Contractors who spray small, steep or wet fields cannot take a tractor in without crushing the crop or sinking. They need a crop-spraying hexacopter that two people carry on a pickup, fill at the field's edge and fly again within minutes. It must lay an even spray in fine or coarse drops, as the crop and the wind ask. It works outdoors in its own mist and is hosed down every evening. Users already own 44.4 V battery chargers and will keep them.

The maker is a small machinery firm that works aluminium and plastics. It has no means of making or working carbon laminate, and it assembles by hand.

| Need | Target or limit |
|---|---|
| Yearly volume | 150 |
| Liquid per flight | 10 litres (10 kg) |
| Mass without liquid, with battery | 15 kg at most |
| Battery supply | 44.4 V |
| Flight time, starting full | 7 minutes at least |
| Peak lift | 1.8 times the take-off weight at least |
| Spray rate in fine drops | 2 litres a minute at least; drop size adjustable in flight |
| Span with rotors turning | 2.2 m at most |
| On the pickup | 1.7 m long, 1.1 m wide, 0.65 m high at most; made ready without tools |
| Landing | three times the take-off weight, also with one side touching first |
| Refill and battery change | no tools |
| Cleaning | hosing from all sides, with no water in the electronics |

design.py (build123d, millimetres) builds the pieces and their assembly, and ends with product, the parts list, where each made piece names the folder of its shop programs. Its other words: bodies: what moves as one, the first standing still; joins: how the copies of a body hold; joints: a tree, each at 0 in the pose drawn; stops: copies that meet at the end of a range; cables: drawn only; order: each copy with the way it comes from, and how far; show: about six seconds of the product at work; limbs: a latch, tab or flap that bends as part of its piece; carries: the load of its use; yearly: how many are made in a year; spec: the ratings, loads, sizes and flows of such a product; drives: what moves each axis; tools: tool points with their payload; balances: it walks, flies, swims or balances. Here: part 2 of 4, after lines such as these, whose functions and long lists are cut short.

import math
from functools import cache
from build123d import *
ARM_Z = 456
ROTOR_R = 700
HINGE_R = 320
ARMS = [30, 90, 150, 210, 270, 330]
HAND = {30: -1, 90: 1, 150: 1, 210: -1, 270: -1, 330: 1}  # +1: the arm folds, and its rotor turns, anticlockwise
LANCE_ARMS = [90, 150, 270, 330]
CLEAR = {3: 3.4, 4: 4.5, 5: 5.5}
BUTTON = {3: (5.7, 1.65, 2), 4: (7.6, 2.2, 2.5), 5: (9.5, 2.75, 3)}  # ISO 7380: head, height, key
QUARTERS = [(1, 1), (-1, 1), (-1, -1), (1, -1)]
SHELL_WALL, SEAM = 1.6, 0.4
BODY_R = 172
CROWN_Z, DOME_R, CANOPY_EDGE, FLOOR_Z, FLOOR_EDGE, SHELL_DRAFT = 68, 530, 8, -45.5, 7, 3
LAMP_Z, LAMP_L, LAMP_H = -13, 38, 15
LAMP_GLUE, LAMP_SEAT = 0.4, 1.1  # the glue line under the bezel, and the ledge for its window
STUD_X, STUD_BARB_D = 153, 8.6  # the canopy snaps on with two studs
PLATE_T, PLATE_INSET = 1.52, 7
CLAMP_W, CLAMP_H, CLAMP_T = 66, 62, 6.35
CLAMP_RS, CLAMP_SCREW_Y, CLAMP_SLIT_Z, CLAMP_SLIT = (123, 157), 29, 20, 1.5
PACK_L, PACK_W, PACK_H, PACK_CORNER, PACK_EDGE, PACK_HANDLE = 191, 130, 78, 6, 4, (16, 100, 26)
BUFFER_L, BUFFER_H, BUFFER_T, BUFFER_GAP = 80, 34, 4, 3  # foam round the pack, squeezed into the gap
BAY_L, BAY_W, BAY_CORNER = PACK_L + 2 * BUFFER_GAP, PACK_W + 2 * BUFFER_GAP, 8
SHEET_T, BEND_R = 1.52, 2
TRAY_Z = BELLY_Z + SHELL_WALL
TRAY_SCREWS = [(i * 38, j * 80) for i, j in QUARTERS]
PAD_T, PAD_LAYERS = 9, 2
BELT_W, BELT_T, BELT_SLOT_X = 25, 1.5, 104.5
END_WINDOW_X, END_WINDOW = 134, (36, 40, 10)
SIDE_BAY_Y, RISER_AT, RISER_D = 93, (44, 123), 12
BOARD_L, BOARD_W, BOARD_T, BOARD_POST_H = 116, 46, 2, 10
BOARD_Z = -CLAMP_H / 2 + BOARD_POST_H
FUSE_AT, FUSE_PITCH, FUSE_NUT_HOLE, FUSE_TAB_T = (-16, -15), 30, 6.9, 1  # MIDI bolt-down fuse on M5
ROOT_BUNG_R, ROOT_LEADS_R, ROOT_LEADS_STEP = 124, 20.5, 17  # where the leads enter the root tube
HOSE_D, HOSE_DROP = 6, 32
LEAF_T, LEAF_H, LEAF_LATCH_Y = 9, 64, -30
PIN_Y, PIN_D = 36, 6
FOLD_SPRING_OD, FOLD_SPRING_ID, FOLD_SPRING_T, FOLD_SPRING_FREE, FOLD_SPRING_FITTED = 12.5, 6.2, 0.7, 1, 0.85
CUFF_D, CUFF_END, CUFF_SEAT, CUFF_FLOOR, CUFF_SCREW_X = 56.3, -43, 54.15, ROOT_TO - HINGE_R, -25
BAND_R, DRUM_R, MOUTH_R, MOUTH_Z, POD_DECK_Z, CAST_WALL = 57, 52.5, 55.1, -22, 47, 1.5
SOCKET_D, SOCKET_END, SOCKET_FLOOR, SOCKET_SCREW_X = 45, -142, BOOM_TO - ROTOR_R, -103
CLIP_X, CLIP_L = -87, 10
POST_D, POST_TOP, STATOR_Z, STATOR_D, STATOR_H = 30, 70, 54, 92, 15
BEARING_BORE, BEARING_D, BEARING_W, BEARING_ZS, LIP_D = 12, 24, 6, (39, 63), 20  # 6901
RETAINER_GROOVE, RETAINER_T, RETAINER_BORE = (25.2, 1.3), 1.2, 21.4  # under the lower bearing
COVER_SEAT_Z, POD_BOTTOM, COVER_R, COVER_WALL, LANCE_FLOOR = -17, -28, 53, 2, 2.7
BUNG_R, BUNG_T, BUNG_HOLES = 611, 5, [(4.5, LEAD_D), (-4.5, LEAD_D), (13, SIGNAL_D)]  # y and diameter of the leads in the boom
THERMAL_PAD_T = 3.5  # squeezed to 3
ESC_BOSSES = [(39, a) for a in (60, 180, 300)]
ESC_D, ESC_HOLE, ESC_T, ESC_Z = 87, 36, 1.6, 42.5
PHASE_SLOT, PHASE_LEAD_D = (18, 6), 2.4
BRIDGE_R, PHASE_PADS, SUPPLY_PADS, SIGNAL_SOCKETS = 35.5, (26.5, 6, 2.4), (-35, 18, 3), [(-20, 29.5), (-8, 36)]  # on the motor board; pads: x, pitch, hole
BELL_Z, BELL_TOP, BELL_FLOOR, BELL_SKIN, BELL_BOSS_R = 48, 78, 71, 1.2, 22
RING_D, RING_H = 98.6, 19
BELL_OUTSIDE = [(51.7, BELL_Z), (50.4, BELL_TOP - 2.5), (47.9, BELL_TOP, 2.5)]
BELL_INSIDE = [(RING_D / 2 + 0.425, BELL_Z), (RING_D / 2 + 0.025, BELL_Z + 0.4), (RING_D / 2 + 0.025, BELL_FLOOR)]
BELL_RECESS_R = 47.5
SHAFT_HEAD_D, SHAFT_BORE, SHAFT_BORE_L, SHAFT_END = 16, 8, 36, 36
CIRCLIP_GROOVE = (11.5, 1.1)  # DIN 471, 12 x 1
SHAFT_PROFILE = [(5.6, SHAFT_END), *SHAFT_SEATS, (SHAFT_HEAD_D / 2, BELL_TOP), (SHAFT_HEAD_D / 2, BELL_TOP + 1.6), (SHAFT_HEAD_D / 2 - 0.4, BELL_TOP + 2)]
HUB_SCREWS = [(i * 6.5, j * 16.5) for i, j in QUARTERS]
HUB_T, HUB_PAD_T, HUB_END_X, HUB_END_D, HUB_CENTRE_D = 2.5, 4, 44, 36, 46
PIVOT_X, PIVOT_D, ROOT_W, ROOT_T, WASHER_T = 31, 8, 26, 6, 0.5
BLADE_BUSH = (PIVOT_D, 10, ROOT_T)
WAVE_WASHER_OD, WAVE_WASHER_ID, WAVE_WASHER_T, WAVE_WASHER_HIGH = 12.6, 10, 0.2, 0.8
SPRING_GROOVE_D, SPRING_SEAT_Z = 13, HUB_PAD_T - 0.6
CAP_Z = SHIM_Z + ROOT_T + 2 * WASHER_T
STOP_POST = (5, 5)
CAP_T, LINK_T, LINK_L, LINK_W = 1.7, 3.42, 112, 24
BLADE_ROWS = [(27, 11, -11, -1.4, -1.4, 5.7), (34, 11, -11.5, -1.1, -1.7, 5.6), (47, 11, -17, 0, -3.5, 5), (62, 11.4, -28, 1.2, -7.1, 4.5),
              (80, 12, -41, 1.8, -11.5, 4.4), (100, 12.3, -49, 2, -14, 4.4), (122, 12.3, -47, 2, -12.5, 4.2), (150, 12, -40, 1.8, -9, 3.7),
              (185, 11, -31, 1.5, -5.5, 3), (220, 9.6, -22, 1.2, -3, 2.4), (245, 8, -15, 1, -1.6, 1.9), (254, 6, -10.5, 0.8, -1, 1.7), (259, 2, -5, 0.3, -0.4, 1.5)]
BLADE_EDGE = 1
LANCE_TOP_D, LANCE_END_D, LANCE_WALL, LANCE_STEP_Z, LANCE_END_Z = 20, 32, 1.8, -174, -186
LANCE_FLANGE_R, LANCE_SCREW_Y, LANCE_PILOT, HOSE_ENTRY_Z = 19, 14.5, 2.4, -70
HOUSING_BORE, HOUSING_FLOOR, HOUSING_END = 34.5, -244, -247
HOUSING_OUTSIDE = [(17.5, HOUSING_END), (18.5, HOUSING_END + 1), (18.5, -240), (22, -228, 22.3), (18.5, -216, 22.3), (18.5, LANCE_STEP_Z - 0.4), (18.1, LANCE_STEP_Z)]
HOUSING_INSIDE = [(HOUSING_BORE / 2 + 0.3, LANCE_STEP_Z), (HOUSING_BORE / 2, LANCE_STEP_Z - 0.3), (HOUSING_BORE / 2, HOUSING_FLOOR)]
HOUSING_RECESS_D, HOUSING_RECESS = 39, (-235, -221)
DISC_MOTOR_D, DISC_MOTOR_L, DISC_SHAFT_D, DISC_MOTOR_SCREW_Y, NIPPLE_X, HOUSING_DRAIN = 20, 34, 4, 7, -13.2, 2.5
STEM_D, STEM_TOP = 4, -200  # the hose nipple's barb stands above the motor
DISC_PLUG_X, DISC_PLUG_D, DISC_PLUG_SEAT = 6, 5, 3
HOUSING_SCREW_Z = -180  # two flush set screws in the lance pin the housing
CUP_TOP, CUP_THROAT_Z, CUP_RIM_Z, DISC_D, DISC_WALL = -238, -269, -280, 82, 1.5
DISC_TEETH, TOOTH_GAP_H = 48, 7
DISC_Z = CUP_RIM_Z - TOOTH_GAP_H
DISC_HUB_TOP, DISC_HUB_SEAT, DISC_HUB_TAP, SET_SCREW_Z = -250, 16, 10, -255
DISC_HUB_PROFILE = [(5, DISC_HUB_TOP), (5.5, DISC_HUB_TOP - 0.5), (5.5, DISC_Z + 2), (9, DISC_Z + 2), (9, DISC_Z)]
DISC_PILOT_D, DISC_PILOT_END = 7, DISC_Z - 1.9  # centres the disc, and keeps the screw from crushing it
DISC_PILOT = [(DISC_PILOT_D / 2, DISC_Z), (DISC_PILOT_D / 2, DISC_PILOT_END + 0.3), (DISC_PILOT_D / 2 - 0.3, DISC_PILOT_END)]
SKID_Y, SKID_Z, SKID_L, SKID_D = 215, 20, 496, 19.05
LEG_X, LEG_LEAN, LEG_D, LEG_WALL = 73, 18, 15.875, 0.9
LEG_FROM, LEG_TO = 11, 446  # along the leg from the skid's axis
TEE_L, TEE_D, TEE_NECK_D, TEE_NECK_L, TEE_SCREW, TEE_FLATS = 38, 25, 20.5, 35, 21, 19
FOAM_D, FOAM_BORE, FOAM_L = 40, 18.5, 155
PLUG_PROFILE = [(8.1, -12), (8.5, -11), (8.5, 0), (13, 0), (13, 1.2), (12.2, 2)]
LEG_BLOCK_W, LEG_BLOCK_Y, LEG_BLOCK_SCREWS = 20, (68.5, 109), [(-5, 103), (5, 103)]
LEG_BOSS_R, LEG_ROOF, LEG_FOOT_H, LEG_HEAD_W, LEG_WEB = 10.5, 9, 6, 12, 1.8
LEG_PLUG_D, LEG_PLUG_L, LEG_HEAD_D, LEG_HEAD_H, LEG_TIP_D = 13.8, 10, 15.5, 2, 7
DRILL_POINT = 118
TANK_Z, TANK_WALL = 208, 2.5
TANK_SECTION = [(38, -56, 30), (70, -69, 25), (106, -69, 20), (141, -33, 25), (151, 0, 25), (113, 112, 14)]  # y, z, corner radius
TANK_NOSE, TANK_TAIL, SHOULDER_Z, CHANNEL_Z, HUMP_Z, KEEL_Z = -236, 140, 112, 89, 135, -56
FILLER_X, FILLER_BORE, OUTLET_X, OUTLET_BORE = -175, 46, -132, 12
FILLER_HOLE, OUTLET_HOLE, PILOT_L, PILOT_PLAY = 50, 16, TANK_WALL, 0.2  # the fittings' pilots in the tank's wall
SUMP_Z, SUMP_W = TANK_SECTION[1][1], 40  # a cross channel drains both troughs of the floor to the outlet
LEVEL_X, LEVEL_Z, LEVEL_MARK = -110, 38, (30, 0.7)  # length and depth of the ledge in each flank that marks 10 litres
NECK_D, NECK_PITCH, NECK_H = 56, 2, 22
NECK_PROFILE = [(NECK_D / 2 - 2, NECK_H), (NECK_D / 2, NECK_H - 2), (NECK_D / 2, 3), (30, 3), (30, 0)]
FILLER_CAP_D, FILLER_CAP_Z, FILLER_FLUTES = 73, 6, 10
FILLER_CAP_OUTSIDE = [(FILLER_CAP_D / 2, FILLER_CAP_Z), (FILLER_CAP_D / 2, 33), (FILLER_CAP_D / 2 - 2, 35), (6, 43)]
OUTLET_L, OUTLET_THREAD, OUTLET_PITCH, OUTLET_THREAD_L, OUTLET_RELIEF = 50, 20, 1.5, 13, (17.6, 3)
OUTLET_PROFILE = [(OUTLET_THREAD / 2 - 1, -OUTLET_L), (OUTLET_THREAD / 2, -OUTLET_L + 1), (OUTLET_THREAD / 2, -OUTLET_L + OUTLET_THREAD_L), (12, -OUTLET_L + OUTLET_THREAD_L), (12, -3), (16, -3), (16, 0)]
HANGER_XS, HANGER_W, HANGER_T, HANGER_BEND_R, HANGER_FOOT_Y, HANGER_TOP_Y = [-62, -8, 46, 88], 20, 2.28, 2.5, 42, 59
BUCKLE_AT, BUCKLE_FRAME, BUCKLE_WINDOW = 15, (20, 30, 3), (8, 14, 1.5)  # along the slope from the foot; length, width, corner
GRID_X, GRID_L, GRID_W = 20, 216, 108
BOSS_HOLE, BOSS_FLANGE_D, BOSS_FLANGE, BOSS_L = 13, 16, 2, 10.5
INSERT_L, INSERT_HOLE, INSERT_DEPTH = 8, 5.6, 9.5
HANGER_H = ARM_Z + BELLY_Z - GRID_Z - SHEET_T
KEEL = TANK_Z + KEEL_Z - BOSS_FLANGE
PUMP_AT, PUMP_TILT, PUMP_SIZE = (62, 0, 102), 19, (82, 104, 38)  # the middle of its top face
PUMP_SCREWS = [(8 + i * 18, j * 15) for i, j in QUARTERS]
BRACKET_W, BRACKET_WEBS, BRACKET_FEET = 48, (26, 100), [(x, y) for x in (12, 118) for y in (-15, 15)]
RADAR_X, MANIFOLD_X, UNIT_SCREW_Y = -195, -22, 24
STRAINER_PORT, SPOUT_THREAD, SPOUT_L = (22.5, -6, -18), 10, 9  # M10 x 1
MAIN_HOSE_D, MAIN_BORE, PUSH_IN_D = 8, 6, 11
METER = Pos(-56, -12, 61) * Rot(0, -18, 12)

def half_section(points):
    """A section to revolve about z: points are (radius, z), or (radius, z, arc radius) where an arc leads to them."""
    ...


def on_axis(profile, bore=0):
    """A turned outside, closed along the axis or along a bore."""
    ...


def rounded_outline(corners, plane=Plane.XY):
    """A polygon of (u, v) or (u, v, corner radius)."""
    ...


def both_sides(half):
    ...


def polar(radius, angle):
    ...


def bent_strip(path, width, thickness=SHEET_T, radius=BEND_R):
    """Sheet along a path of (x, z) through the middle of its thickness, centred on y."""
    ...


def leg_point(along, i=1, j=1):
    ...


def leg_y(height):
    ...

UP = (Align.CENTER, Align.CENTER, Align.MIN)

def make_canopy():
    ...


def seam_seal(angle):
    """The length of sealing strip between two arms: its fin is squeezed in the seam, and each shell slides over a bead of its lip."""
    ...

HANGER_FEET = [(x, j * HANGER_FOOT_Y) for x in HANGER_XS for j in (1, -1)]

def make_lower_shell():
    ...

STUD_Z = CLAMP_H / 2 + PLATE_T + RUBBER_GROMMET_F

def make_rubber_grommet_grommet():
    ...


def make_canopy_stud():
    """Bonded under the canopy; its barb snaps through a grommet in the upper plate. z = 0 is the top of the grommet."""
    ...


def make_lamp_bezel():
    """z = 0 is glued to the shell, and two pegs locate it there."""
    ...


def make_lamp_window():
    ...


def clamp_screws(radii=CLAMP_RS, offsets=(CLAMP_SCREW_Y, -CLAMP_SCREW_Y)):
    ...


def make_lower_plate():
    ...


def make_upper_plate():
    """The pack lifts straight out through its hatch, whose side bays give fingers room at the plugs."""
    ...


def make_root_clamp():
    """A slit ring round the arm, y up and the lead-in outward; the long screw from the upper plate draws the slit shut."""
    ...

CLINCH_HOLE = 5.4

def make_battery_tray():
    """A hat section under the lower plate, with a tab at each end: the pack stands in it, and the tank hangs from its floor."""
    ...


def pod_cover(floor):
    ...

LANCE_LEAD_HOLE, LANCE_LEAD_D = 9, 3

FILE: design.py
def make_lance_cover():
    """Its floor is thicker, for a knock on the lance."""
    with BuildPart() as cover:
        add(pod_cover(LANCE_FLOOR))
        with Locations((0, 0, POD_BOTTOM)):
            Hole(LANCE_LEAD_HOLE / 2, 5)
            with GridLocations(0, 2 * LANCE_SCREW_Y, 1, 2):
                Hole(3.2 / 2, 5)
    return cover.part


def make_hose_clip():
    """A saddle, bonded under the arm socket, whose eye leads the hose; y is up."""
    with BuildPart() as clip:
        with BuildSketch():
            with Locations((0, -HOSE_DROP + 8)):
                RectangleRounded(11, 20, 2.5)
            with Locations((0, -SOCKET_D / 2 + 1)):
                Rectangle(20, 4)
            Circle(SOCKET_D / 2, mode=Mode.SUBTRACT)
            with Locations((0, -HOSE_DROP + 3.5)):
                Circle(HOSE_D / 2 + 0.3, mode=Mode.SUBTRACT)
        extrude(amount=CLIP_L)
    return clip.part


def make_bell():
    with BuildPart() as bell:
        revolve(on_axis(BELL_OUTSIDE, BEARING_BORE), Axis.Z)
        revolve(on_axis(BELL_INSIDE), Axis.Z, mode=Mode.SUBTRACT)
        with BuildSketch(Plane.XY.offset(BELL_FLOOR)):
            Circle(BELL_RECESS_R)
            Circle(BELL_BOSS_R, mode=Mode.SUBTRACT)
        extrude(amount=BELL_TOP - BELL_SKIN - BELL_FLOOR, mode=Mode.SUBTRACT)
        with Locations(*[(x, y, BELL_TOP) for x, y in HUB_SCREWS]):
            Hole(2, 8)
    return bell.part


def make_rotor_shaft():
    groove_d, groove_w = CIRCLIP_GROOVE
    with BuildPart() as shaft:
        revolve(on_axis(SHAFT_PROFILE), Axis.Z)
        with BuildSketch(Plane.XY.offset(BEARING_ZS[0])):
            Circle(8)
            Circle(groove_d / 2, mode=Mode.SUBTRACT)
        extrude(amount=-groove_w, mode=Mode.SUBTRACT)
        with Locations((0, 0, SHAFT_END)):
            Hole(SHAFT_BORE / 2, SHAFT_BORE_L)
    return shaft.part


SPACER_D, SPACER_BORE, SPACER_L = BEARING_D - 0.2, 21, BEARING_ZS[1] - BEARING_ZS[0] - BEARING_W


def make_bearing_spacer():
    with BuildPart() as spacer:
        Cylinder(SPACER_D / 2, SPACER_L, align=UP)
        Hole(SPACER_BORE / 2)
    return spacer.part


INNER_SPACER_D, INNER_SPACER_BORE = 15, BEARING_BORE + 0.2


def make_inner_spacer():
    """Joins the inner rings, so that the shaft is pressed in against a stake under the lower one, and not through the balls."""
    with BuildPart() as spacer:
        Cylinder(INNER_SPACER_D / 2, SPACER_L, align=UP)
        Hole(INNER_SPACER_BORE / 2)
    return spacer.part


def make_motor_board():
    with BuildPart() as board:
        with BuildSketch():
            Circle(ESC_D / 2)
            Circle(ESC_HOLE / 2, mode=Mode.SUBTRACT)
            with Locations(*[polar(*boss) for boss in ESC_BOSSES]):
                Circle(3.2 / 2, mode=Mode.SUBTRACT)
            for (x, pitch, d), count in ((SUPPLY_PADS, 2), (PHASE_PADS, 3)):
                with Locations((x, 0)):
                    with GridLocations(0, pitch, 1, count):
                        Circle(d / 2, mode=Mode.SUBTRACT)
        extrude(amount=ESC_T)
    return board.part


def make_thermal_pad():
    """Leads the transistors' heat from the back of the motor board into the casting."""
    with BuildPart() as pad:
        with BuildLine() as row:
            CenterArc((0, 0), BRIDGE_R + 1.5, -55, 110)
        with BuildSketch():
            SlotArc(row.line.edge(), 12)
            with Locations(*[polar(*boss) for boss in ESC_BOSSES[::2]]):
                Circle(7.5)
                Circle(4.1, mode=Mode.SUBTRACT)
        extrude(amount=THERMAL_PAD_T)
    return pad.part


# ======== Propeller

STOP_POSTS = [(i * (PIVOT_X - ROOT_W / 2 - STOP_POST[0] / 2), j * 15) for i, j in QUARTERS]


def hub_outline():
    with BuildSketch() as outline:
        SlotCenterToCenter(2 * HUB_END_X, HUB_END_D)
        Circle(HUB_CENTRE_D / 2)
        fillet(outline.vertices().filter_by_position(Axis.X, -20, 20), 5)
    return outline.sketch


def hub_pads():
    with BuildSketch() as pads:
        SlotCenterToCenter(2 * HUB_END_X, HUB_END_D)
        Rectangle(2 * (PIVOT_X - ROOT_W / 2 - STOP_POST[0]), HUB_CENTRE_D, mode=Mode.SUBTRACT)
    return pads.sketch


def hub_posts():
    with BuildSketch() as posts:
        with GridLocations(2 * PIVOT_X, 0, 2, 1):
            Circle(PIVOT_D / 2 - 0.05)
        with Locations(*STOP_POSTS):
            RectangleRounded(*STOP_POST, 1)
    return posts.sketch


def spring_grooves():
    with BuildSketch() as grooves:
        with GridLocations(2 * PIVOT_X, 0, 2, 1):
            Circle(SPRING_GROOVE_D / 2)
            Circle(PIVOT_D / 2 - 0.05, mode=Mode.SUBTRACT)
    return grooves.sketch


HUB_LIGHTENING = (50, 14)


def make_hub():
    with BuildPart() as hub:
        extrude(hub_outline(), HUB_T)
        extrude(hub_pads(), HUB_PAD_T)
        extrude(hub_posts(), CAP_Z)
        extrude(spring_grooves().moved(Pos(0, 0, SPRING_SEAT_Z)), HUB_PAD_T, mode=Mode.SUBTRACT)
        Hole(SHAFT_HEAD_D / 2 + 0.025)
        with Locations(*HUB_SCREWS):
            Hole(CLEAR[4] / 2)
        with GridLocations(2 * PIVOT_X, 0, 2, 1):
            Hole(2.5)
        with GridLocations(2 * HUB_LIGHTENING[0], 0, 2, 1):
            Hole(HUB_LIGHTENING[1] / 2)
    return hub.part


def cap_outline():
    with BuildSketch() as outline:
        with GridLocations(2 * HUB_END_X, 0, 2, 1):
            Circle(HUB_END_D / 2)
        Rectangle(2 * HUB_END_X, LINK_W)
        fillet(outline.vertices().filter_by_position(Axis.X, -35, 35), 4)
    return outline.sketch


def link_outline():
    with BuildSketch() as outline:
        SlotOverall(LINK_L, LINK_W)
    return outline.sketch


def make_hub_cap():
    with BuildPart() as cap:
        extrude(cap_outline(), CAP_T)
        extrude(link_outline(), LINK_T)
        Box(2 * (PIVOT_X - ROOT_W / 2), HUB_END_D, CAP_T, align=UP, mode=Mode.SUBTRACT)
        with GridLocations(2 * PIVOT_X, 0, 2, 1):
            Hole(CLEAR[5] / 2)
    return cap.part


def aerofoil(x, lead, trail, lead_z, trail_z, thick, hand):
    """A section with a slightly rounded underside and a small land at each edge."""
    def at(share, lift):
        return Vector(x, hand * (lead + (trail - lead) * share), lead_z + (trail_z - lead_z) * share + lift)
    land, body = BLADE_EDGE / 2, thick - BLADE_EDGE
    back = [at(s, land + 0.8 * body * h) for s, h in ((0, 0), (0.06, 0.45), (0.17, 0.85), (0.33, 1), (0.55, 0.85), (0.8, 0.45), (1, 0))]
    face = [at(s, -land - 0.2 * body * h) for s, h in ((1, 0), (0.6, 0.55), (0.2, 1), (0, 0))]
    return Wire([Edge.make_spline(back, parameters=[0, 1, 2.3, 4, 6.2, 8.7, 10.7]), Edge.make_line(back[-1], face[0]),
                 Edge.make_spline(face, parameters=[0, 4, 8, 10]), Edge.make_line(face[-1], back[0])])


def propeller_blade(hand):
    with BuildPart() as part:
        with BuildSketch():
            Circle(ROOT_W / 2)
            Rectangle(HUB_END_X + HUB_END_D / 2 - PIVOT_X, ROOT_W, align=(Align.MIN, Align.CENTER))
            Circle(BLADE_BUSH[1] / 2 - 0.04, mode=Mode.SUBTRACT)
        extrude(amount=ROOT_T / 2, both=True)
        add(Solid.make_loft([aerofoil(*row, hand) for row in BLADE_ROWS]))
    return part.part


def make_blade_ccw():
    return propeller_blade(1)


def make_blade_cw():
    return propeller_blade(-1)


# ======== Lance and atomiser

def lance_room():
    """The bore of the lance, drawn toward its wide end."""
    with BuildPart() as room:
        revolve(on_axis([(LANCE_END_D / 2 - LANCE_WALL + 0.2, LANCE_END_Z), (LANCE_END_D / 2 - LANCE_WALL, LANCE_STEP_Z), (LANCE_TOP_D / 2 - LANCE_WALL, POD_BOTTOM)]), Axis.Z)
    return room.part


def lance_moulding():
    with BuildPart() as lance:
        revolve(on_axis([(HOUSING_BORE / 2 - 0.5, LANCE_END_Z), (HOUSING_BORE / 2 - 0.05, LANCE_END_Z + 1), (HOUSING_BORE / 2 - 0.05, LANCE_STEP_Z),
                         (LANCE_END_D / 2, LANCE_STEP_Z + 0.5), (LANCE_TOP_D / 2, POD_BOTTOM)]), Axis.Z)
        with BuildSketch(Plane.XY.offset(POD_BOTTOM)):
            SlotCenterToCenter(2 * LANCE_SCREW_Y, 6.4, rotation=90)
        extrude(amount=-8)
        revolve(half_section([(0, POD_BOTTOM), (LANCE_FLANGE_R, POD_BOTTOM), (LANCE_FLANGE_R, POD_BOTTOM - 1.8), (9, POD_BOTTOM - 2.3), (0, POD_BOTTOM - 2.3)]), Axis.Z)
        add(lance_room(), mode=Mode.SUBTRACT)
    return lance.part


HOSE_ENTRY_D, HOSE_ENTRY_LEAN = 7.5, 45
HOSE_ENTRY = (-10.5, 0, HOSE_ENTRY_Z)


def make_lance():
    with BuildPart() as lance:
        add(lance_moulding())
        with Locations(HOSE_ENTRY):
            Cylinder(HOSE_ENTRY_D / 2, 18, rotation=(0, -HOSE_ENTRY_LEAN, 0), mode=Mode.SUBTRACT)
        with Locations(*[(0, j * LANCE_SCREW_Y, POD_BOTTOM) for j in (1, -1)]):
            Hole(LANCE_PILOT / 2, 10)
        with Locations((0, 0, HOUSING_SCREW_Z)):
            Cylinder(1.5, HOUSING_BORE, rotation=(90, 0, 0), mode=Mode.SUBTRACT)
    return lance.part


def make_atomiser_housing():
    with BuildPart() as housing:
        revolve(on_axis(HOUSING_OUTSIDE), Axis.Z)
        revolve(on_axis(HOUSING_INSIDE), Axis.Z, mode=Mode.SUBTRACT)
        revolve(on_axis([(HOUSING_RECESS_D / 2, z) for z in HOUSING_RECESS]), Axis.Z, mode=Mode.SUBTRACT)
        with Locations((0, 0, HOUSING_END)):
            Hole(3, 5)
            with GridLocations(0, 2 * DISC_MOTOR_SCREW_Y, 1, 2):
                Hole(CLEAR[3] / 2, 5)
            with Locations((NIPPLE_X, 0)):
                Hole(STEM_D / 2, 5)
            with Locations((-NIPPLE_X, 0)):
                Hole(HOUSING_DRAIN / 2, 5)
        with Locations((0, 0, HOUSING_SCREW_Z)):
            Cylinder(3.1 / 2, HOUSING_RECESS_D, rotation=(90, 0, 0), mode=Mode.SUBTRACT)
    return housing.part


def make_disc_hub():
    with BuildPart() as hub:
        revolve(on_axis([*DISC_HUB_PROFILE, *DISC_PILOT]), Axis.Z)
        with Locations((0, 0, DISC_HUB_TOP)):
            Hole(DISC_SHAFT_D / 2 + 0.01, DISC_HUB_SEAT)
            Hole(DISC_SHAFT_D / 2 - 0.1, DISC_HUB_SEAT + 1)
        with Locations((0, 0, DISC_Z)):
            Hole(2, DISC_HUB_TAP)
            Hole(1.65, DISC_HUB_TAP + 2)
        with Locations((0, 0, SET_SCREW_Z)):
            Cylinder(1.5, 8, rotation=(0, 90, 0), align=UP, mode=Mode.SUBTRACT)
    return hub.part


def make_spray_disc():
    """The liquid leaves between the teeth of its rim. z = 0 is its upper face."""
    with BuildPart() as disc:
        revolve(on_axis([(DISC_D / 2 - 1, -DISC_WALL - 0.5), (DISC_D / 2, -DISC_WALL + 0.5), (DISC_D / 2, 0)], DISC_PILOT_D + 0.1), Axis.Z)
        with BuildSketch():
            with PolarLocations(DISC_D / 2 - 3, DISC_TEETH):
                Rectangle(5, 2)
        extrude(amount=TOOTH_GAP_H, taper=1)
    return disc.part


CUP_OUTSIDE = [(DISC_D / 2, CUP_RIM_Z), (DISC_D / 2 - 0.1, CUP_RIM_Z + DISC_WALL), (19.5, CUP_THROAT_Z), (25, CUP_TOP, 95)]
CUP_LIP_R, CUP_LIP_Z = DISC_D / 2 - 5.45, CUP_RIM_Z - 1.2  # centres the cup inside the disc's teeth for welding
CUP_INSIDE = [(25 - DISC_WALL, CUP_TOP), (19.5 - DISC_WALL, CUP_THROAT_Z - 1, -98), (CUP_LIP_R - 1.4, CUP_RIM_Z + 0.9), (CUP_LIP_R - 1.2, CUP_LIP_Z)]
CUP_LIP = [(CUP_LIP_R - 0.2, CUP_LIP_Z), (CUP_LIP_R, CUP_RIM_Z)]


def make_spray_cup():
    """Turns with the disc: its mouth catches the liquid, and its cone roofs the teeth."""
    with BuildPart() as cup:
        revolve(half_section([*CUP_OUTSIDE, *CUP_INSIDE, *CUP_LIP]), Axis.Z)
    return cup.part


# ======== Landing gear

def make_leg():
    with BuildPart() as leg:
        with BuildSketch(Plane.XY.offset(LEG_FROM)):
            Circle(LEG_D / 2)
            Circle(LEG_D / 2 - LEG_WALL, mode=Mode.SUBTRACT)
        extrude(amount=LEG_TO - LEG_FROM)
        with Locations((0, 0, TEE_SCREW)):
            Cylinder(2.1, LEG_D + 2, rotation=(90, 0, 0), mode=Mode.SUBTRACT)
    return leg.part


def make_skid():
    with BuildPart() as skid:
        with BuildSketch(Plane.YZ):
            Circle(SKID_D / 2)
            Circle(SKID_D / 2 - LEG_WALL, mode=Mode.SUBTRACT)
        extrude(amount=SKID_L / 2, both=True)
    return skid.part


def make_skid_tee():
    with BuildPart() as tee:
        Cylinder(TEE_D / 2, TEE_L, rotation=(0, 90, 0))
        chamfer(tee.edges().filter_by(GeomType.CIRCLE), 0.8)
        Cylinder(TEE_NECK_D / 2, TEE_NECK_L, align=UP)
        Cylinder(SKID_D / 2 + 0.1, TEE_L, rotation=(0, 90, 0), mode=Mode.SUBTRACT)
        revolve(on_axis([(LEG_D / 2 + 0.1, LEG_FROM), (LEG_D / 2 + 0.1, TEE_NECK_L - 0.6), (LEG_D / 2 + 0.7, TEE_NECK_L)]), Axis.Z, mode=Mode.SUBTRACT)
        with Locations((0, 0, TEE_SCREW)):
            Cylinder(CLEAR[4] / 2, 30, rotation=(90, 0, 0), mode=Mode.SUBTRACT)
            with GridLocations(0, TEE_FLATS + 4, 1, 2):
                Cylinder(4.6, 4, rotation=(90, 0, 0), mode=Mode.SUBTRACT)
    return tee.part


def make_skid_sleeve():
    with BuildPart() as sleeve:
        Cylinder(FOAM_D / 2, FOAM_L, align=UP)
        Hole(FOAM_BORE / 2)
    return sleeve.part


def make_skid_plug():
    with BuildPart() as plug:
        revolve(on_axis(PLUG_PROFILE), Axis.Z)
    return plug.part


LEG_SEAT = 16
LEG_SEAT_DEPTH = LEG_TO - (ARM_Z - CLAMP_H / 2 - SKID_Z) / math.cos(math.radians(LEG_LEAN))
LEG_AT_FLOOR = (ARM_Z + FLOOR_Z + SHELL_WALL / 2 - SKID_Z) / math.cos(math.radians(LEG_LEAN))
LEG_MOUTH = Pos(0, leg_y(ARM_Z - CLAMP_H / 2), 0) * Rot(LEG_LEAN, 0, 0)


def leg_cone(d):
    """The plug's head seats in the cone that the drill leaves: its radius and height above the leg's end."""
    return d / 2, LEG_HEAD_H + (LEG_HEAD_D - d) / 2 / math.tan(math.radians(DRILL_POINT / 2))


LEG_PLUG_PROFILE = [(LEG_PLUG_D / 2 - 0.5, -LEG_PLUG_L), (LEG_PLUG_D / 2, 0.5 - LEG_PLUG_L), (LEG_PLUG_D / 2, 0), (LEG_HEAD_D / 2, 0), leg_cone(LEG_HEAD_D), leg_cone(LEG_TIP_D)]

def leg_socket_section():
    """The socket as it is extruded: a boss that leans with the leg, and two webs that lead its moment up to the upper plate."""
    (heel, toe), slope = LEG_BLOCK_Y, math.tan(math.radians(LEG_LEAN))
    _, y, z = (LEG_MOUTH * Pos(0, LEG_BOSS_R, LEG_SEAT_DEPTH + LEG_ROOF)).position
    head_y, head_z = toe - LEG_HEAD_W, CLAMP_H - LEG_FOOT_H
    with BuildSketch(Plane.YZ) as section:
        add(rounded_outline([(heel, 0), (toe, 0, 0.5), (toe, CLAMP_H, 0.5), (head_y, CLAMP_H, 0.5), (head_y, head_z, 3), (y - LEG_WEB, z - LEG_WEB * slope, 1), (heel, z - (y - heel) * slope, 1)]))
        add(rounded_outline([(y + (z - LEG_FOOT_H) * slope, LEG_FOOT_H, 2), (toe - LEG_WEB, LEG_FOOT_H, 2), (toe - LEG_WEB, head_z, 1), (head_y + 1.2 * LEG_WEB, head_z, 1), (y, z - 0.8, 3)]), mode=Mode.SUBTRACT)
    return section.sketch


def make_leg_plug():
    """Glued into the top of the leg; one screw through the socket's roof draws it home."""
    with BuildPart() as plug:
        revolve(on_axis(LEG_PLUG_PROFILE, 4), Axis.Z)
    return plug.part


def leg_seat():
    with BuildPart() as seat:
        revolve(on_axis([(LEG_SEAT / 2, -2 * LEG_SEAT_DEPTH), leg_cone(LEG_SEAT), leg_cone(2)]), Axis.Z)
    return seat.part


def make_leg_socket():
    """Stands between the two plates; y runs outward from the centre of the aircraft."""
    with BuildPart() as socket:
        extrude(leg_socket_section(), LEG_BLOCK_W / 2, both=True)
        with Locations(LEG_MOUTH * Pos(0, 0, LEG_SEAT_DEPTH)):
            add(leg_seat(), mode=Mode.SUBTRACT)
            Hole(CLEAR[4] / 2)
        with Locations(*[(x, y, z) for x, y in LEG_BLOCK_SCREWS for z in (0, CLAMP_H)]):
            Cylinder(2, 2 * LEG_FOOT_H + 2, mode=Mode.SUBTRACT)
    return socket.part


# ======== Tank

def inset_outline(corners, plane, by):
    with BuildSketch(plane) as outline:
        add(rounded_outline(corners))
        if by:
            offset(amount=-by, kind=Kind.INTERSECTION)
    return outline.sketch


TANK_SIDE = [(TANK_NOSE + 9, -75), (TANK_TAIL - 3, -75), (TANK_TAIL, 0), (TANK_TAIL - 4, 120), (TANK_NOSE + 20, 120), (TANK_NOSE, 0, 150)]
TANK_HUMP = [(SHOULDER_Z - 6, -214, -104, 108), (HUMP_Z, -208, -141, 42)]  # height, front, rear, half width
TANK_SHIELD = [(y, z, 12) for y, z in both_sides([(44, -50), (84, 0), (70, 78)])]
TANK_PANELS = [(-156, 34, 42), (8, 54, 18)]  # shallow recesses in each flank: x, width, foot


@cache
def tank_body(wall=0):
    """The outside of the tank, or with a wall its inside."""
    (wide, _, _), (narrow, top, _) = TANK_SECTION[4:6]
    flank = math.degrees(math.atan2(wide - narrow, top))
    with BuildPart() as tank:
        extrude(inset_outline(both_sides(TANK_SECTION), Plane.YZ, wall), 250, both=True)
        extrude(inset_outline(TANK_SIDE, Plane.XZ, wall), 200, both=True, mode=Mode.INTERSECT)
        ends = [face for face in tank.faces() if abs(face.normal_at().X) > 0.9]
        fillet([edge for face in ends for edge in face.edges() if edge.length < 280], 11 - wall)
        for z, front, rear, half in TANK_HUMP:
            with BuildSketch(Plane.XY.offset(z - wall)):
                with Locations(((front + rear + wall * 0.5) / 2, 0)):
                    RectangleRounded(rear - front - wall * 1.1, 2 * (half - wall * 0.2), 16 - wall * 0.7)
        loft(ruled=True)
        # The channel for the slotted plate, open to the rear
        with BuildSketch(Plane.XY.offset(CHANNEL_Z - wall)):
            with Locations((55, 0)):
                RectangleRounded(300 + wall * 0.7, 122 + wall, 10 + wall / 2)
        extrude(amount=60, taper=-36, mode=Mode.SUBTRACT)
        extrude(inset_outline(TANK_SHIELD, Plane.YZ.offset(TANK_TAIL - 4 - wall), wall * 0.4), 14, dir=(1, 0, 0), taper=45)
        # The sump, from trough to trough
        with BuildSketch(Plane.XY.offset(SUMP_Z + wall)):
            with Locations((OUTLET_X, 0)):
                Rectangle(SUMP_W - wall, TANK_SECTION[1][0] + TANK_SECTION[2][0] - wall)
        extrude(amount=KEEL_Z - SUMP_Z + 3, taper=-35)
        # Grooves for the legs, the recessed panels, and the level marks
        for side in (0, 180):
            with Locations(Rot(0, 0, side) * Pos(0, wide - wall, 0) * Rot(flank, 0, 0)):
                with GridLocations(2 * LEG_X, 0, 2, 1):
                    add(flank_recess(16 + wall, 7, -12 - wall / 2), mode=Mode.SUBTRACT)
                for x, width, foot in TANK_PANELS:
                    with Locations((-x if side else x, 0, 0)):
                        add(flank_recess(width - 6 + wall, 2.5, foot - wall * 0.8), mode=Mode.SUBTRACT)
        if not wall:
            for side in (1, -1):
                with Locations((LEVEL_X, side * (wide - (wide - narrow) * LEVEL_Z / top + 5 - LEVEL_MARK[1]), LEVEL_Z)):
                    Box(LEVEL_MARK[0], 10, 10, align=UP, mode=Mode.SUBTRACT)
    return tank.part


def flank_recess(width, depth, foot):
    with BuildPart() as recess:
        with BuildSketch(Plane.XZ.offset(depth)):
            with Locations((0, foot)):
                Rectangle(width, 150, align=(Align.CENTER, Align.MIN))
        extrude(amount=-depth - 2, taper=-40)
    return recess.part


TANK_KEEL_HOLES = [*BRACKET_FEET, *[(x, j * UNIT_SCREW_Y) for x in (RADAR_X, MANIFOLD_X) for j in (1, -1)]]


def make_tank():
    with BuildPart() as tank:
        add(tank_body())
        add(tank_body(TANK_WALL), mode=Mode.SUBTRACT)
        with Locations((FILLER_X, 0, HUMP_Z)):
            Hole(FILLER_HOLE / 2, 8)
        with Locations(*[(x, y, CHANNEL_Z) for x, y in HANGER_FEET], *[(x, y, KEEL_Z) for x, y in TANK_KEEL_HOLES]):
            Hole(BOSS_HOLE / 2, 8)
        with Locations((OUTLET_X, 0, SUMP_Z)):
            Hole(OUTLET_HOLE / 2, 8)
    return tank.part


BOSS_R = (BOSS_HOLE - PILOT_PLAY) / 2
BOSS_PROFILE = [(BOSS_R - 1, -BOSS_L), (BOSS_R, 1 - BOSS_L), (BOSS_R, 0), (BOSS_FLANGE_D / 2, 0), (BOSS_FLANGE_D / 2, BOSS_FLANGE)]


def make_tank_boss():
    """z = 0 is welded to the outside of the tank."""
    with BuildPart() as boss:
        revolve(on_axis(BOSS_PROFILE), Axis.Z)
        with Locations((0, 0, BOSS_FLANGE)):
            Hole(INSERT_HOLE / 2, INSERT_DEPTH)
    return boss.part


def make_filler_neck():
    """Spin-welded to the tank; M56 x 2 for the cap."""
    with BuildPart() as neck:
        revolve(on_axis([*NECK_PROFILE, *[((FILLER_HOLE - PILOT_PLAY) / 2, z) for z in (0, -PILOT_L)]], FILLER_BORE), Axis.Z)
    return neck.part


CAP_SEAT_Z, CAP_RELIEF, CAP_ROOF_Z, VENT_D = NECK_H + 1.6, (NECK_D + 1, 5), 32, 4


def filler_flutes():
    with BuildSketch() as flutes:
        with PolarLocations(FILLER_CAP_D / 2 + 9, FILLER_FLUTES):
            Circle(12)
    return flutes.sketch


def make_filler_cap():
    with BuildPart() as cap:
        revolve(on_axis(FILLER_CAP_OUTSIDE), Axis.Z)
        relief_r, relief_z = CAP_RELIEF[0] / 2, CAP_SEAT_Z - CAP_RELIEF[1]
        revolve(on_axis([(NECK_D / 2, FILLER_CAP_Z), (NECK_D / 2, relief_z), (relief_r, relief_z), (relief_r, CAP_SEAT_Z), (FILLER_BORE / 2, CAP_SEAT_Z), (FILLER_BORE / 2, CAP_ROOF_Z)]), Axis.Z, mode=Mode.SUBTRACT)
        extrude(filler_flutes(), 50, mode=Mode.SUBTRACT)
        Hole(VENT_D / 2)
    return cap.part


def make_outlet():
    """Spin-welded under the tank; M20 x 1.5 for the strainer."""
    with BuildPart() as outlet:
        revolve(on_axis([*OUTLET_PROFILE, *[((OUTLET_HOLE - PILOT_PLAY) / 2, z) for z in (0, PILOT_L)]], OUTLET_BORE), Axis.Z)
        with BuildSketch(Plane.XY.offset(OUTLET_THREAD_L - OUTLET_L)):
            Circle(OUTLET_THREAD)
            Circle(OUTLET_RELIEF[0] / 2, mode=Mode.SUBTRACT)
        extrude(amount=-OUTLET_RELIEF[1], mode=Mode.SUBTRACT)
    return outlet.part


def make_slotted_plate():
    with BuildPart() as plate:
        with BuildSketch():
            with Locations((GRID_X, 0)):
                RectangleRounded(GRID_L, GRID_W, 6)
                for side in (1, -1):
                    with Locations((0, side * 21)):
                        with GridLocations(16, 0, 12, 1):
                            SlotOverall(30, 5, rotation=90 - side * 20, mode=Mode.SUBTRACT)
                with GridLocations(50, 0, 4, 1):
                    SlotOverall(34, 5, mode=Mode.SUBTRACT)
            with Locations(*HANGER_FEET):
                Circle(CLEAR[4] / 2, mode=Mode.SUBTRACT)
        extrude(amount=SHEET_T)
    return plate.part


HANGER_PATH = [(HANGER_FOOT_Y - 7, HANGER_T / 2), (52, HANGER_T / 2), (66, 30), (48, HANGER_H - 18), (48, HANGER_H - HANGER_T / 2), (HANGER_TOP_Y + 7, HANGER_H - HANGER_T / 2)]


def buckle_place():
    foot, knee = (Vector(x, 0, z) for x, z in HANGER_PATH[1:3])
    slope = (knee - foot).normalized()
    return Plane(foot + slope * BUCKLE_AT, x_dir=slope, z_dir=slope.cross(Vector(0, 1, 0)))


def make_hanger():
    """x runs outward from the centre of the aircraft."""
    with BuildPart() as hanger:
        add(bent_strip(HANGER_PATH, HANGER_W, HANGER_T, HANGER_BEND_R))
        for size, mode in ((BUCKLE_FRAME, Mode.ADD), (BUCKLE_WINDOW, Mode.SUBTRACT)):
            with BuildSketch(buckle_place()):
                RectangleRounded(*size)
            extrude(amount=HANGER_T / 2, both=True, mode=mode)
        with Locations((HANGER_FOOT_Y, 0, 0)):
            Hole(CLEAR[4] / 2, 3)
        with Locations((HANGER_TOP_Y, 0, HANGER_H)):
            Hole(CLINCH_HOLE / 2, 3)
    return hanger.part


PUMP_FACE = Pos(PUMP_AT) * Rot(0, -PUMP_TILT, 0)


def bracket_path():
    def slope(x):
        tilt = math.radians(PUMP_TILT)
        return x, PUMP_AT[2] - KEEL + (x - PUMP_AT[0]) * math.tan(tilt) + SHEET_T / 2 / math.cos(tilt)
    (front, rear), top = BRACKET_WEBS, -SHEET_T / 2
    return [(BRACKET_FEET[0][0] - 7, top), (front, top), slope(front), slope(rear), (rear, top), (BRACKET_FEET[-1][0] + 7, top)]


def make_pump_bracket():
    with BuildPart() as bracket:
        add(bent_strip(bracket_path(), BRACKET_W))
        with Locations(*BRACKET_FEET):
            Hole(CLEAR[4] / 2, 3)
        with Locations(Pos(0, 0, -KEEL) * PUMP_FACE):
            with Locations(*PUMP_SCREWS):
                Hole(CLEAR[4] / 2, 3)
    return bracket.part


# ======== Bought parts

def ring(bore, outside, height, z=0):
    with BuildPart() as part:
        with BuildSketch(Plane.XY.offset(z)):
            Circle(outside / 2)
            if bore:
                Circle(bore / 2, mode=Mode.SUBTRACT)
        extrude(amount=height)
    return part.part


def block(length, width, height, corner=2):
    with BuildPart() as part:
        with BuildSketch():
            RectangleRounded(length, width, corner)
        extrude(amount=height)
    return part.part


@cache
def button_screw(d, length):
    head, height, key = BUTTON[d]
    with BuildPart() as screw:
        revolve(on_axis([(0.39 * d, -length), (d / 2, 0.12 * d - length), (d / 2, 0), (head / 2, 0), (head / 2, 0.15 * height), (0.64 * key, height, head * 0.55)]), Axis.Z)
        with BuildSketch(Plane.XY.offset(height)):
            RegularPolygon(key / 2, 6, major_radius=False)
        extrude(amount=-0.6 * height, mode=Mode.SUBTRACT)
    return screw.part


def hexagon(flats, height, bore):
    with BuildPart() as part:
        with BuildSketch():
            RegularPolygon(flats / 2, 6, major_radius=False)
            Circle(bore / 2, mode=Mode.SUBTRACT)
        extrude(amount=height)
    return part.part


def turned(points, bore=0):
    with BuildPart() as part:
        revolve(on_axis(points, bore), Axis.Z)
    return part.part


@cache
def wrapped_bush(bore, outside, length):
    lead_in = 0.6  # at 20 degrees
    with BuildPart() as bush:
        Cylinder(outside / 2, length, align=UP)
        chamfer(bush.edges().filter_by(GeomType.CIRCLE), lead_in, lead_in * math.tan(math.radians(20)), reference=bush.faces().filter_by(GeomType.CYLINDER)[0])
        Cylinder(bore / 2, 3 * length, mode=Mode.SUBTRACT)
        chamfer(bush.edges().filter_by(GeomType.CIRCLE).filter_by(lambda e: abs(e.radius - bore / 2) < 0.01), 0.2)
        with Locations((0, -outside / 2, 0)):
            Box(0.1 + 0.008 * outside, outside, 3 * length, mode=Mode.SUBTRACT)  # the joint
    return bush.part


def set_screw(d, length, point, dog=0):
    """z = 0 is its socket end; the point is flat, or a dog of that length."""
    tip = [(point / 2, -length), (point / 2, dog - length), (d / 2, dog - length)] if dog else [(point / 2, -length), (d / 2, (d - point) / 2 - length)]
    with BuildPart() as screw:
        revolve(on_axis([*tip, (d / 2, 0)]), Axis.Z)
        with BuildSketch():
            RegularPolygon(d / 4, 6, major_radius=False)
        extrude(amount=-0.39 * length, mode=Mode.SUBTRACT)
    return screw.part


def make_fold_spring():
    """Drawn as it is fitted, with its outer edge on z = 0."""
    outer, inner = FOLD_SPRING_OD / 2, FOLD_SPRING_ID / 2
    with BuildPart() as spring:
        revolve(half_section([(outer, 0), (outer, FOLD_SPRING_T), (inner, FOLD_SPRING_FITTED), (inner, FOLD_SPRING_FITTED - FOLD_SPRING_T)]), Axis.Z)
    return spring.part


def make_battery_pack():
    width, span, height = PACK_HANDLE
    with BuildPart() as pack:
        add(block(PACK_L, PACK_W, PACK_H, PACK_CORNER))
        fillet(pack.edges().filter_by(Plane.XY), PACK_EDGE)
        with BuildSketch(Plane.YZ):
            with Locations((0, PACK_H)):
                RectangleRounded(span, 2 * height, 12)
                RectangleRounded(span - 10, 2 * height - 10, 7, mode=Mode.SUBTRACT)
        extrude(amount=width / 2, both=True)
    return pack.part


def make_battery_strap():
    """Each end goes down through its slot in the lower plate and back up through the window beyond it. z = 0 is the arm axis."""
    half, window = BELT_T / 2, END_WINDOW_X - END_WINDOW[0] / 2 + 6
    shoulder = (PACK_L / 2 + half - 0.2, PACK_Z + PACK_H + half)
    with BuildPart() as strap:
        with BuildLine(Plane.XZ) as middle:
            Polyline(*both_sides([(window, UPPER_Z - CLAMP_H + 8), (window, LOWER_Z - half), (BELT_SLOT_X, LOWER_Z - half), (BELT_SLOT_X, LOWER_Z + 6), shoulder]))
            fillet(middle.vertices().filter_by_position(Axis.Z, 0, PACK_H), PACK_EDGE + half)
            fillet(middle.vertices().filter_by_position(Axis.Z, LOWER_Z - BELT_T, LOWER_Z + 7), BELT_T)
        with BuildSketch(Plane(middle.wire() @ 0, x_dir=(0, 1, 0), z_dir=middle.wire() % 0)):
            Rectangle(BELT_W, BELT_T)
        sweep(path=middle.wire())
    return strap.part


# The flight controller's sockets, from its middle, by the lead that each takes
FLIGHT_SIZE, SIGNAL_PLUG, SIGNAL_PLUG_SEAT = (62, 46, 17), (7, 4, 7), 4
FLIGHT_PORTS = {**{name: (9 * k - 22.5, 18) for k, name in enumerate((210, 150, 90, "monitor", 30, 330))}, "satellite": (-22.5, 7), "radio": (-4.5, 7), 270: (13.5, 7),
                "supply": (-22.5, 1), "belly": (-22.5, -6), "nose lamp": (-22.5, -17), "tail lamp": (22.5, -17)}


def make_flight_controller():
    with BuildPart() as case:
        add(block(*FLIGHT_SIZE, 4))
        with Locations(*[(x, y, FLIGHT_SIZE[2] - SIGNAL_PLUG_SEAT) for x, y in FLIGHT_PORTS.values()]):
            add(make_signal_plug(), mode=Mode.SUBTRACT)
    return case.part


def make_signal_plug():
    with BuildPart() as plug:
        extrude(keyed(*SIGNAL_PLUG[:2]), SIGNAL_PLUG[2], dir=(0, 0, 1))
    return plug.part


def make_tee_nut():
    with BuildPart() as nut:
        add(hexagon(7, 3.2, 4))
        revolve(on_axis([(3.3, 3.2), (2.8, 5)], 4), Axis.Z)
    return nut.part


def make_wave_spring():
    def crests(radius):
        wave = (WAVE_WASHER_HIGH - WAVE_WASHER_T) / 2
        return Edge.make_spline([(*polar(radius, a), wave + wave * math.cos(math.radians(3 * a))) for a in range(0, 360, 10)], periodic=True)
    with BuildPart() as spring:
        extrude(Face.make_surface_from_curves(crests(WAVE_WASHER_ID / 2), crests(WAVE_WASHER_OD / 2)), amount=WAVE_WASHER_T, dir=(0, 0, 1))
    return spring.part


def make_main_fuse():
    with BuildPart() as fuse:
        with BuildSketch():
            RectangleRounded(12, 41, 2)
            with GridLocations(0, FUSE_PITCH, 1, 2):
                Circle(CLEAR[5] / 2, mode=Mode.SUBTRACT)
        extrude(amount=FUSE_TAB_T)
        Box(12, 16, 8, align=UP)
    return fuse.part


def make_phase_seal():
    """Sealant round the three phase leads; z = 0 is the deck of the pod."""
    with BuildPart() as seal:
        for grow, height in ((-0.1, -CAST_WALL), (2, 1)):
            with BuildSketch():
                SlotOverall(PHASE_SLOT[0] + grow, PHASE_SLOT[1] + grow, rotation=90)
            extrude(amount=height)
        with GridLocations(0, PHASE_PADS[1], 1, 3):
            Hole(PHASE_LEAD_D / 2)
    return seal.part


def make_circlip():
    with BuildPart() as clip:
        with BuildSketch():
            with Locations((0.4, 0)):
                Circle(7.5)
            with GridLocations(0, 5, 1, 2):
                with Locations((-7.2, 0)):
                    Circle(1.7)
                    Circle(0.85, mode=Mode.SUBTRACT)
            Circle(CIRCLIP_GROOVE[0] / 2, mode=Mode.SUBTRACT)
            Rectangle(12, 1.4, align=(Align.MAX, Align.CENTER), mode=Mode.SUBTRACT)
        extrude(amount=1)
    return clip.part


def make_retaining_ring():
    with BuildPart() as retainer:
        add(ring(RETAINER_BORE, RETAINER_GROOVE[0], RETAINER_T))
        Box(RETAINER_GROOVE[0], 5, RETAINER_T, align=(Align.MIN, Align.CENTER, Align.MIN), mode=Mode.SUBTRACT)
    return retainer.part


def o_ring(radius, cord):
    with BuildPart() as seal:
        Torus(radius, cord / 2)
    return seal.part


def make_stator():
    """24 wound teeth on a spoked hub; z = 0 lies on the shoulder of the post."""
    with BuildPart() as stator:
        with BuildSketch():
            Circle(STATOR_D / 2)
            Circle(STATOR_D / 2 - 1.5, mode=Mode.SUBTRACT)
            with PolarLocations(STATOR_D / 2, 24, 7.5):
                Rectangle(5, 2, mode=Mode.SUBTRACT)
            with PolarLocations(39, 24):
                Rectangle(12, 4)
            Circle(34)
            Circle(31.5, mode=Mode.SUBTRACT)
            with PolarLocations(24, 6, 30):
                Rectangle(17, 2.5)
            Circle(POST_D / 2 + 2.5)
            Circle(POST_D / 2 + 0.02, mode=Mode.SUBTRACT)
        extrude(amount=STATOR_H)
        with BuildSketch(Plane.XY.offset(-2.5)):
            with PolarLocations(39.2, 24):
                Rectangle(9.5, 8)
        extrude(amount=STATOR_H + 5)
    return stator.part


def make_magnet_ring():
    """A steel ring with 28 magnets."""
    with BuildPart() as magnets:
        with BuildSketch():
            Circle(RING_D / 2)
            Circle(RING_D / 2 - 1.2, mode=Mode.SUBTRACT)
        extrude(amount=-RING_H)
        with BuildSketch(Plane.XY.offset(-1)):
            with PolarLocations(STATOR_D / 2 + 1.4, 28):
                Rectangle(1.8, 8)
        extrude(amount=2 - RING_H)
    return magnets.part


def make_hose_nipple():
    with BuildPart() as nipple:
        stem, barb = STEM_D / 2, STEM_TOP - 4
        revolve(on_axis([(stem + 0.04, HOUSING_FLOOR - 6), (stem + 0.04, HOUSING_FLOOR), (2.75, HOUSING_FLOOR), (2.75, HOUSING_FLOOR + 2), (stem, HOUSING_FLOOR + 2),
                         (stem, barb), (2.4, barb), (1.8, STEM_TOP)], 2.5), Axis.Z)
    return nipple.part


def make_disc_motor():
    with BuildPart() as motor:
        Cylinder(DISC_MOTOR_D / 2, DISC_MOTOR_L, align=UP)
        Hole(DISC_SHAFT_D / 2 + 0.03, None)
        with Locations((0, 0, 7)):
            Cylinder(5.3, 22, align=UP, mode=Mode.SUBTRACT)
        with GridLocations(0, 2 * DISC_MOTOR_SCREW_Y, 1, 2):
            Hole(1.5, 5)
        with Locations((DISC_PLUG_X, 0, DISC_MOTOR_L)):
            Hole(DISC_PLUG_D / 2, DISC_PLUG_SEAT)
    return motor.part


def make_disc_motor_rotor():
    with BuildPart() as rotor:
        revolve(on_axis([(DISC_SHAFT_D / 2, -21), (DISC_SHAFT_D / 2, 7.05), (5, 7.05), (5, 28.95), (DISC_SHAFT_D / 2, 28.95), (DISC_SHAFT_D / 2, 33)]), Axis.Z)
        with Locations((2.5, 0, -21)):
            Box(2, 6, 14, align=UP, mode=Mode.SUBTRACT)
    return rotor.part


PUMP_PORTS = [(-PUMP_SIZE[0] / 2, y, -PUMP_SIZE[2] / 2) for y in (-20, 20)]
PUMP_AXIS = (12, 0, -PUMP_SIZE[2] / 2 - 3)


def make_pump():
    """z = 0 is its mounting face."""
    length, width, height = PUMP_SIZE
    with BuildPart() as pump:
        with BuildSketch():
            RectangleRounded(length, width, 7)
        extrude(amount=-height)
        fillet(pump.edges().group_by(Axis.Z)[0], 3)
        with BuildSketch(Plane.XY.offset(-5)):  # the seam of its lid
            RectangleRounded(length + 2, width + 2, 7)
            RectangleRounded(length - 2, width - 2, 6, mode=Mode.SUBTRACT)
        extrude(amount=-1.2, mode=Mode.SUBTRACT)
        with BuildSketch(Plane.XY.offset(-0.5)):  # the band round its case
            with Locations((12, 0)):
                Rectangle(16, width + 2)
        extrude(amount=-height - 0.5)
        with Locations(*PUMP_PORTS):
            Cylinder(PUSH_IN_D / 2, 10, rotation=(0, -90, 0), align=UP)
        with Locations(PUMP_AXIS):
            Cylinder(12.05, 60.1, rotation=(90, 0, 0), mode=Mode.SUBTRACT)
            Cylinder(1.5, height, align=UP, mode=Mode.SUBTRACT)  # the motor's breather
        with Locations(*PUMP_SCREWS):
            Hole(2, 8)
    return pump.part


def make_strainer():
    """z = 0 is the foot of its union nut, which lets the spout be aimed before it is tightened."""
    with BuildPart() as strainer:
        with BuildSketch():
            RectangleRounded(45, 42, 3)
        extrude(amount=-26)
        add(hexagon(26, OUTLET_THREAD_L, OUTLET_THREAD))
        with Locations(STRAINER_PORT):
            Cylinder(SPOUT_THREAD / 2, SPOUT_L, rotation=(0, 90, 0), align=UP)
            Cylinder(MAIN_BORE / 2, 44, rotation=(0, 90, 0), mode=Mode.SUBTRACT)
        Hole(OUTLET_THREAD / 2, 22)
    return strainer.part


def meter_inlet():
    return METER.inverse() * STRAINER * Pos(STRAINER_PORT) * Rot(0, 90, 0)


def make_flow_meter():
    """Hangs by its swan-neck inlet, whose swivel nut screws onto the strainer's spout."""
    spout = meter_inlet()
    mouth = Plane(spout * Pos(0, 0, SPOUT_L + 2))
    with BuildPart() as meter:
        Box(32, 28, 27)
        fillet(meter.edges(), 2)
        with Locations((-16, 0, -4)):
            Cylinder(8, 12, rotation=(0, -90, 0), align=UP)
        with Locations((16, 0, 8)):
            Cylinder(PUSH_IN_D / 2, 7, rotation=(0, 90, 0), align=UP)
        with BuildLine() as neck:
            Spline(mouth.origin, (-16, 0, 8), tangents=(mouth.z_dir, (1, 0, 0)))
        with BuildSketch(mouth):
            Circle(MAIN_BORE / 2 + 1.3)
        sweep(path=neck.line)
        with Locations(spout):
            Cylinder(7, SPOUT_L + 2, align=UP)
            Cylinder(SPOUT_THREAD / 2, SPOUT_L + 0.5, align=UP, mode=Mode.SUBTRACT)
        with BuildSketch(mouth):
            Circle(MAIN_BORE / 2)
        sweep(path=neck.line, mode=Mode.SUBTRACT)
        with Locations(spout):
            Cylinder(MAIN_BORE / 2, SPOUT_L + 2, align=UP, mode=Mode.SUBTRACT)
        with Locations((-16, 0, 8)):
            Cylinder(MAIN_BORE / 2, 40, rotation=(0, 90, 0), align=UP, mode=Mode.SUBTRACT)
    return meter.part


def flanged_unit(length, width, height):
    """A case that hangs from z = 0 by two ears."""
    with BuildPart() as unit:
        with BuildSketch():
            RectangleRounded(length, width, 3)
        extrude(amount=-height)
        with BuildSketch():
            SlotCenterToCenter(2 * UNIT_SCREW_Y, 11, rotation=90)
            with GridLocations(0, 2 * UNIT_SCREW_Y, 1, 2):
                Circle(CLEAR[4] / 2, mode=Mode.SUBTRACT)
        extrude(amount=-3)
    return unit.part


def make_socket(length, width, height):
    """A keyed power socket: the two corners at its minus pole, on +x, are cut off."""
    with BuildPart() as socket:
        extrude(keyed(length, width), height, dir=(0, 0, 1))
        extrude(keyed(length - 2, width - 2).moved(Pos(0, 0, height)), height / 2, dir=(0, 0, -1), mode=Mode.SUBTRACT)
    return socket.part


def make_plug(length, width, height, grip):
    """Drawn in its place on the socket."""
    with BuildPart() as plug:
        extrude(keyed(length, width).moved(Pos(0, 0, height)), grip, dir=(0, 0, 1))
        extrude(keyed(length - 2, width - 2).moved(Pos(0, 0, height)), height / 2, dir=(0, 0, -1))
    return plug.part


def keyed(length, width):
    x, y, cut = length / 2, width / 2, width * 0.3
    return rounded_outline([(-x, -y), (x - cut, -y), (x, cut - y), (x, y - cut), (x - cut, y), (-x, y)])


# ======== Places

BODY = Pos(0, 0, ARM_Z)
TANK = Pos(0, 0, TANK_Z)
FLIP = Rot(180, 0, 0)
ALONG = Rot(0, 0, 90) * Rot(90, 0, 0)  # lays a piece's z along the arm, with its y up
LOWER_Z, UPPER_Z = -CLAMP_H / 2 - PLATE_T, CLAMP_H / 2 + PLATE_T
PACK_Z = TRAY_Z + SHEET_T + PAD_LAYERS * PAD_T - 0.5
FILLER = TANK * Pos(FILLER_X, 0, HUMP_Z)
STRAINER = TANK * Pos(OUTLET_X, 0, SUMP_Z - OUTLET_L)
GNSS_AT, GNSS_SIZE = (-124, 0), (36, 36, 11)  # at the nose, as far from the motors' leads as the canopy allows
RECEIVER_AT, STEP_DOWN_AT, STEP_DOWN_SIZE = (0, -135), (-46, -100), (20, 28, 12)
AS150, XT60, XT30 = (36, 15, 18, 18), (15.6, 8.2, 14, 9), (10.2, 5.2, 10, 5)  # length, width, height of the socket, and of the plug on it
BOARD_TOP = BODY * Pos(0, SIDE_BAY_Y, BOARD_Z + BOARD_T)
FLIGHT = BODY * Pos(0, -SIDE_BAY_Y, -CLAMP_H / 2)
FUSE_ENDS = [(FUSE_AT[0] + i * FUSE_PITCH / 2, FUSE_AT[1]) for i in (1, -1)]
BUFFERS = [BODY * Rot(0, 0, a) * Pos(0, half, PACK_Z + BUFFER_H / 2) * Rot(90, 0, 0) for a, half in ((0, BAY_W / 2), (180, BAY_W / 2), (90, BAY_L / 2), (270, BAY_L / 2))]
TANK_BOSSES = [TANK * Pos(x, y, CHANNEL_Z) for x, y in HANGER_FEET] + [TANK * Pos(x, y, KEEL_Z) * FLIP for x, y in TANK_KEEL_HOLES]
# Each arm's leads enter it on the side that faces their way: the angle from the arm's +y toward its top, and the way round from plus to signal
LEADS_IN = {30: (34, 1), 90: (55, -1), 150: (146, -1), 210: (34, 1), 270: (55, 1), 330: (146, -1)}


def socket_place(at):
    return BOARD_TOP * Pos(at) * Rot(0, 0, 90)


def root_bung(a):
    angle, hand = LEADS_IN[a]
    return arm(a) * Pos(ROOT_BUNG_R + BUNG_T / 2, 0, 0) * ALONG * Rot(0, 0, angle) * Rot(90 - 90 * hand, 0, 0) * Pos(0, 0, -BUNG_T / 2)


def arm(a):
    return BODY * Rot(0, 0, a)


def handed(a, radius):
    """A place on the arm's axis, turned over for the arms that fold clockwise."""
    return arm(a) * Pos(radius, 0, 0) * Rot(90 - 90 * HAND[a], 0, 0)


def hinge(a, x=0, y=0, z=0):
    return arm(a) * Pos(HINGE_R + x, HAND[a] * y, z)


def cuff_screw(a, turn, lift=0):
    return handed(a, HINGE_R + CUFF_SCREW_X) * Rot(turn, 0, 0) * Pos(0, 0, CUFF_D / 2 + lift)


def pod(a, x=0, y=0, z=0):
    return arm(a) * Pos(ROTOR_R + x, y, z)


def prop(a, z=0):
    return pod(a, z=BELL_TOP + z) * Rot(0, 0, 90)


def pivots(a, z):
    return [prop(a, z) * Rot(0, 0, turn) * Pos(PIVOT_X, 0, 0) for turn in (0, 180)]


def leg(i, j):
    return Pos(leg_point(0, i, j)) * Rot(0, 0, 90 - 90 * j) * Rot(LEG_LEAN, 0, 0)


def skid_end(i, j, x):
    return Pos(i * x, j * SKID_Y, SKID_Z) * Rot(0, i * 90, 0)


def lamp(a):
    return arm(a) * Pos(BODY_R + LAMP_Z * math.tan(math.radians(SHELL_DRAFT)), 0, LAMP_Z) * Rot(0, 90 + SHELL_DRAFT, 0) * Rot(0, 0, 90)


def put(piece, places):
    return [piece.moved(place) for place in places]


if __name__ == "__main__":
    bare_arms = [a for a in ARMS if a not in LANCE_ARMS]
    clamps = [arm(a) * Pos(r, 0, 0) * ALONG for a in ARMS for r in CLAMP_RS]
    pin_ends = [hinge(a, 0, PIN_Y) * Rot(turn, 0, 0) * Pos(0, 0, LEAF_H / 2) for a in ARMS for turn in (0, 180)]
    clinch_nut = turned([(2.7, -0.9), (2.7, 0), (3.95, 0), (3.95, 2)], 4)
    assembly = Compound(children=[
        BODY * Pos(0, 0, LOWER_Z) * make_lower_plate(),  # Lower plate-1
        BODY * Pos(0, 0, CLAMP_H / 2) * make_upper_plate(),  # Upper plate-1
        *put(make_root_clamp(), clamps),  # Root clamp
        *put(button_screw(3, 10), [BODY * Pos(x, y, LOWER_Z) * FLIP for x, y in clamp_screws()]),  # Lower clamp screw
        *put(button_screw(3, 10), [BODY * Pos(x, y, UPPER_Z) for x, y in clamp_screws(offsets=[-CLAMP_SCREW_Y])]),  # Upper clamp screw
        *put(button_screw(3, 25), [BODY * Pos(x, y, UPPER_Z) for x, y in clamp_screws(offsets=[CLAMP_SCREW_Y])]),  # Pinch screw
        *put(button_screw(3, 8), [BODY * Pos(x, y, UPPER_Z) for x, y in clamp_screws(CLAMP_RS[1:], [0])]),  # Locating screw
        BODY * Pos(0, 0, TRAY_Z) * make_battery_tray(),  # Battery tray-1
        *put(clinch_nut, [BODY * Pos(x, y, LOWER_Z - SHEET_T) * FLIP for x, y in TRAY_SCREWS]),  # Tray nut
        *put(button_screw(4, 8), [BODY * Pos(x, y, -CLAMP_H / 2) for x, y in TRAY_SCREWS]),  # Tray screw
        BODY * make_lower_shell(),  # Lower shell-1
        BODY * make_canopy(),  # Canopy-1
        *put(seam_seal(0), [arm(a) for a in (0, 180)]),  # End seal
        *put(seam_seal(60), [arm(a) * Rot(turn, 0, 0) for a in (0, 180) for turn in (0, 180)]),  # Side seal

        *put(make_canopy_stud(), [arm(a) * Pos(STUD_X, 0, STUD_Z) for a in (0, 180)]),  # Canopy stud
        *put(make_rubber_grommet_grommet(), [arm(a) * Pos(STUD_X, 0, UPPER_Z) for a in (0, 180)]),  # Grommet
        *put(make_lamp_bezel(), [lamp(a) * Pos(0, 0, LAMP_GLUE) for a in (0, 180)]),  # Lamp bezel
        *put(make_lamp_window(), [lamp(a) * Pos(0, 0, LAMP_GLUE + LAMP_SEAT) for a in (0, 180)]),  # Lamp window
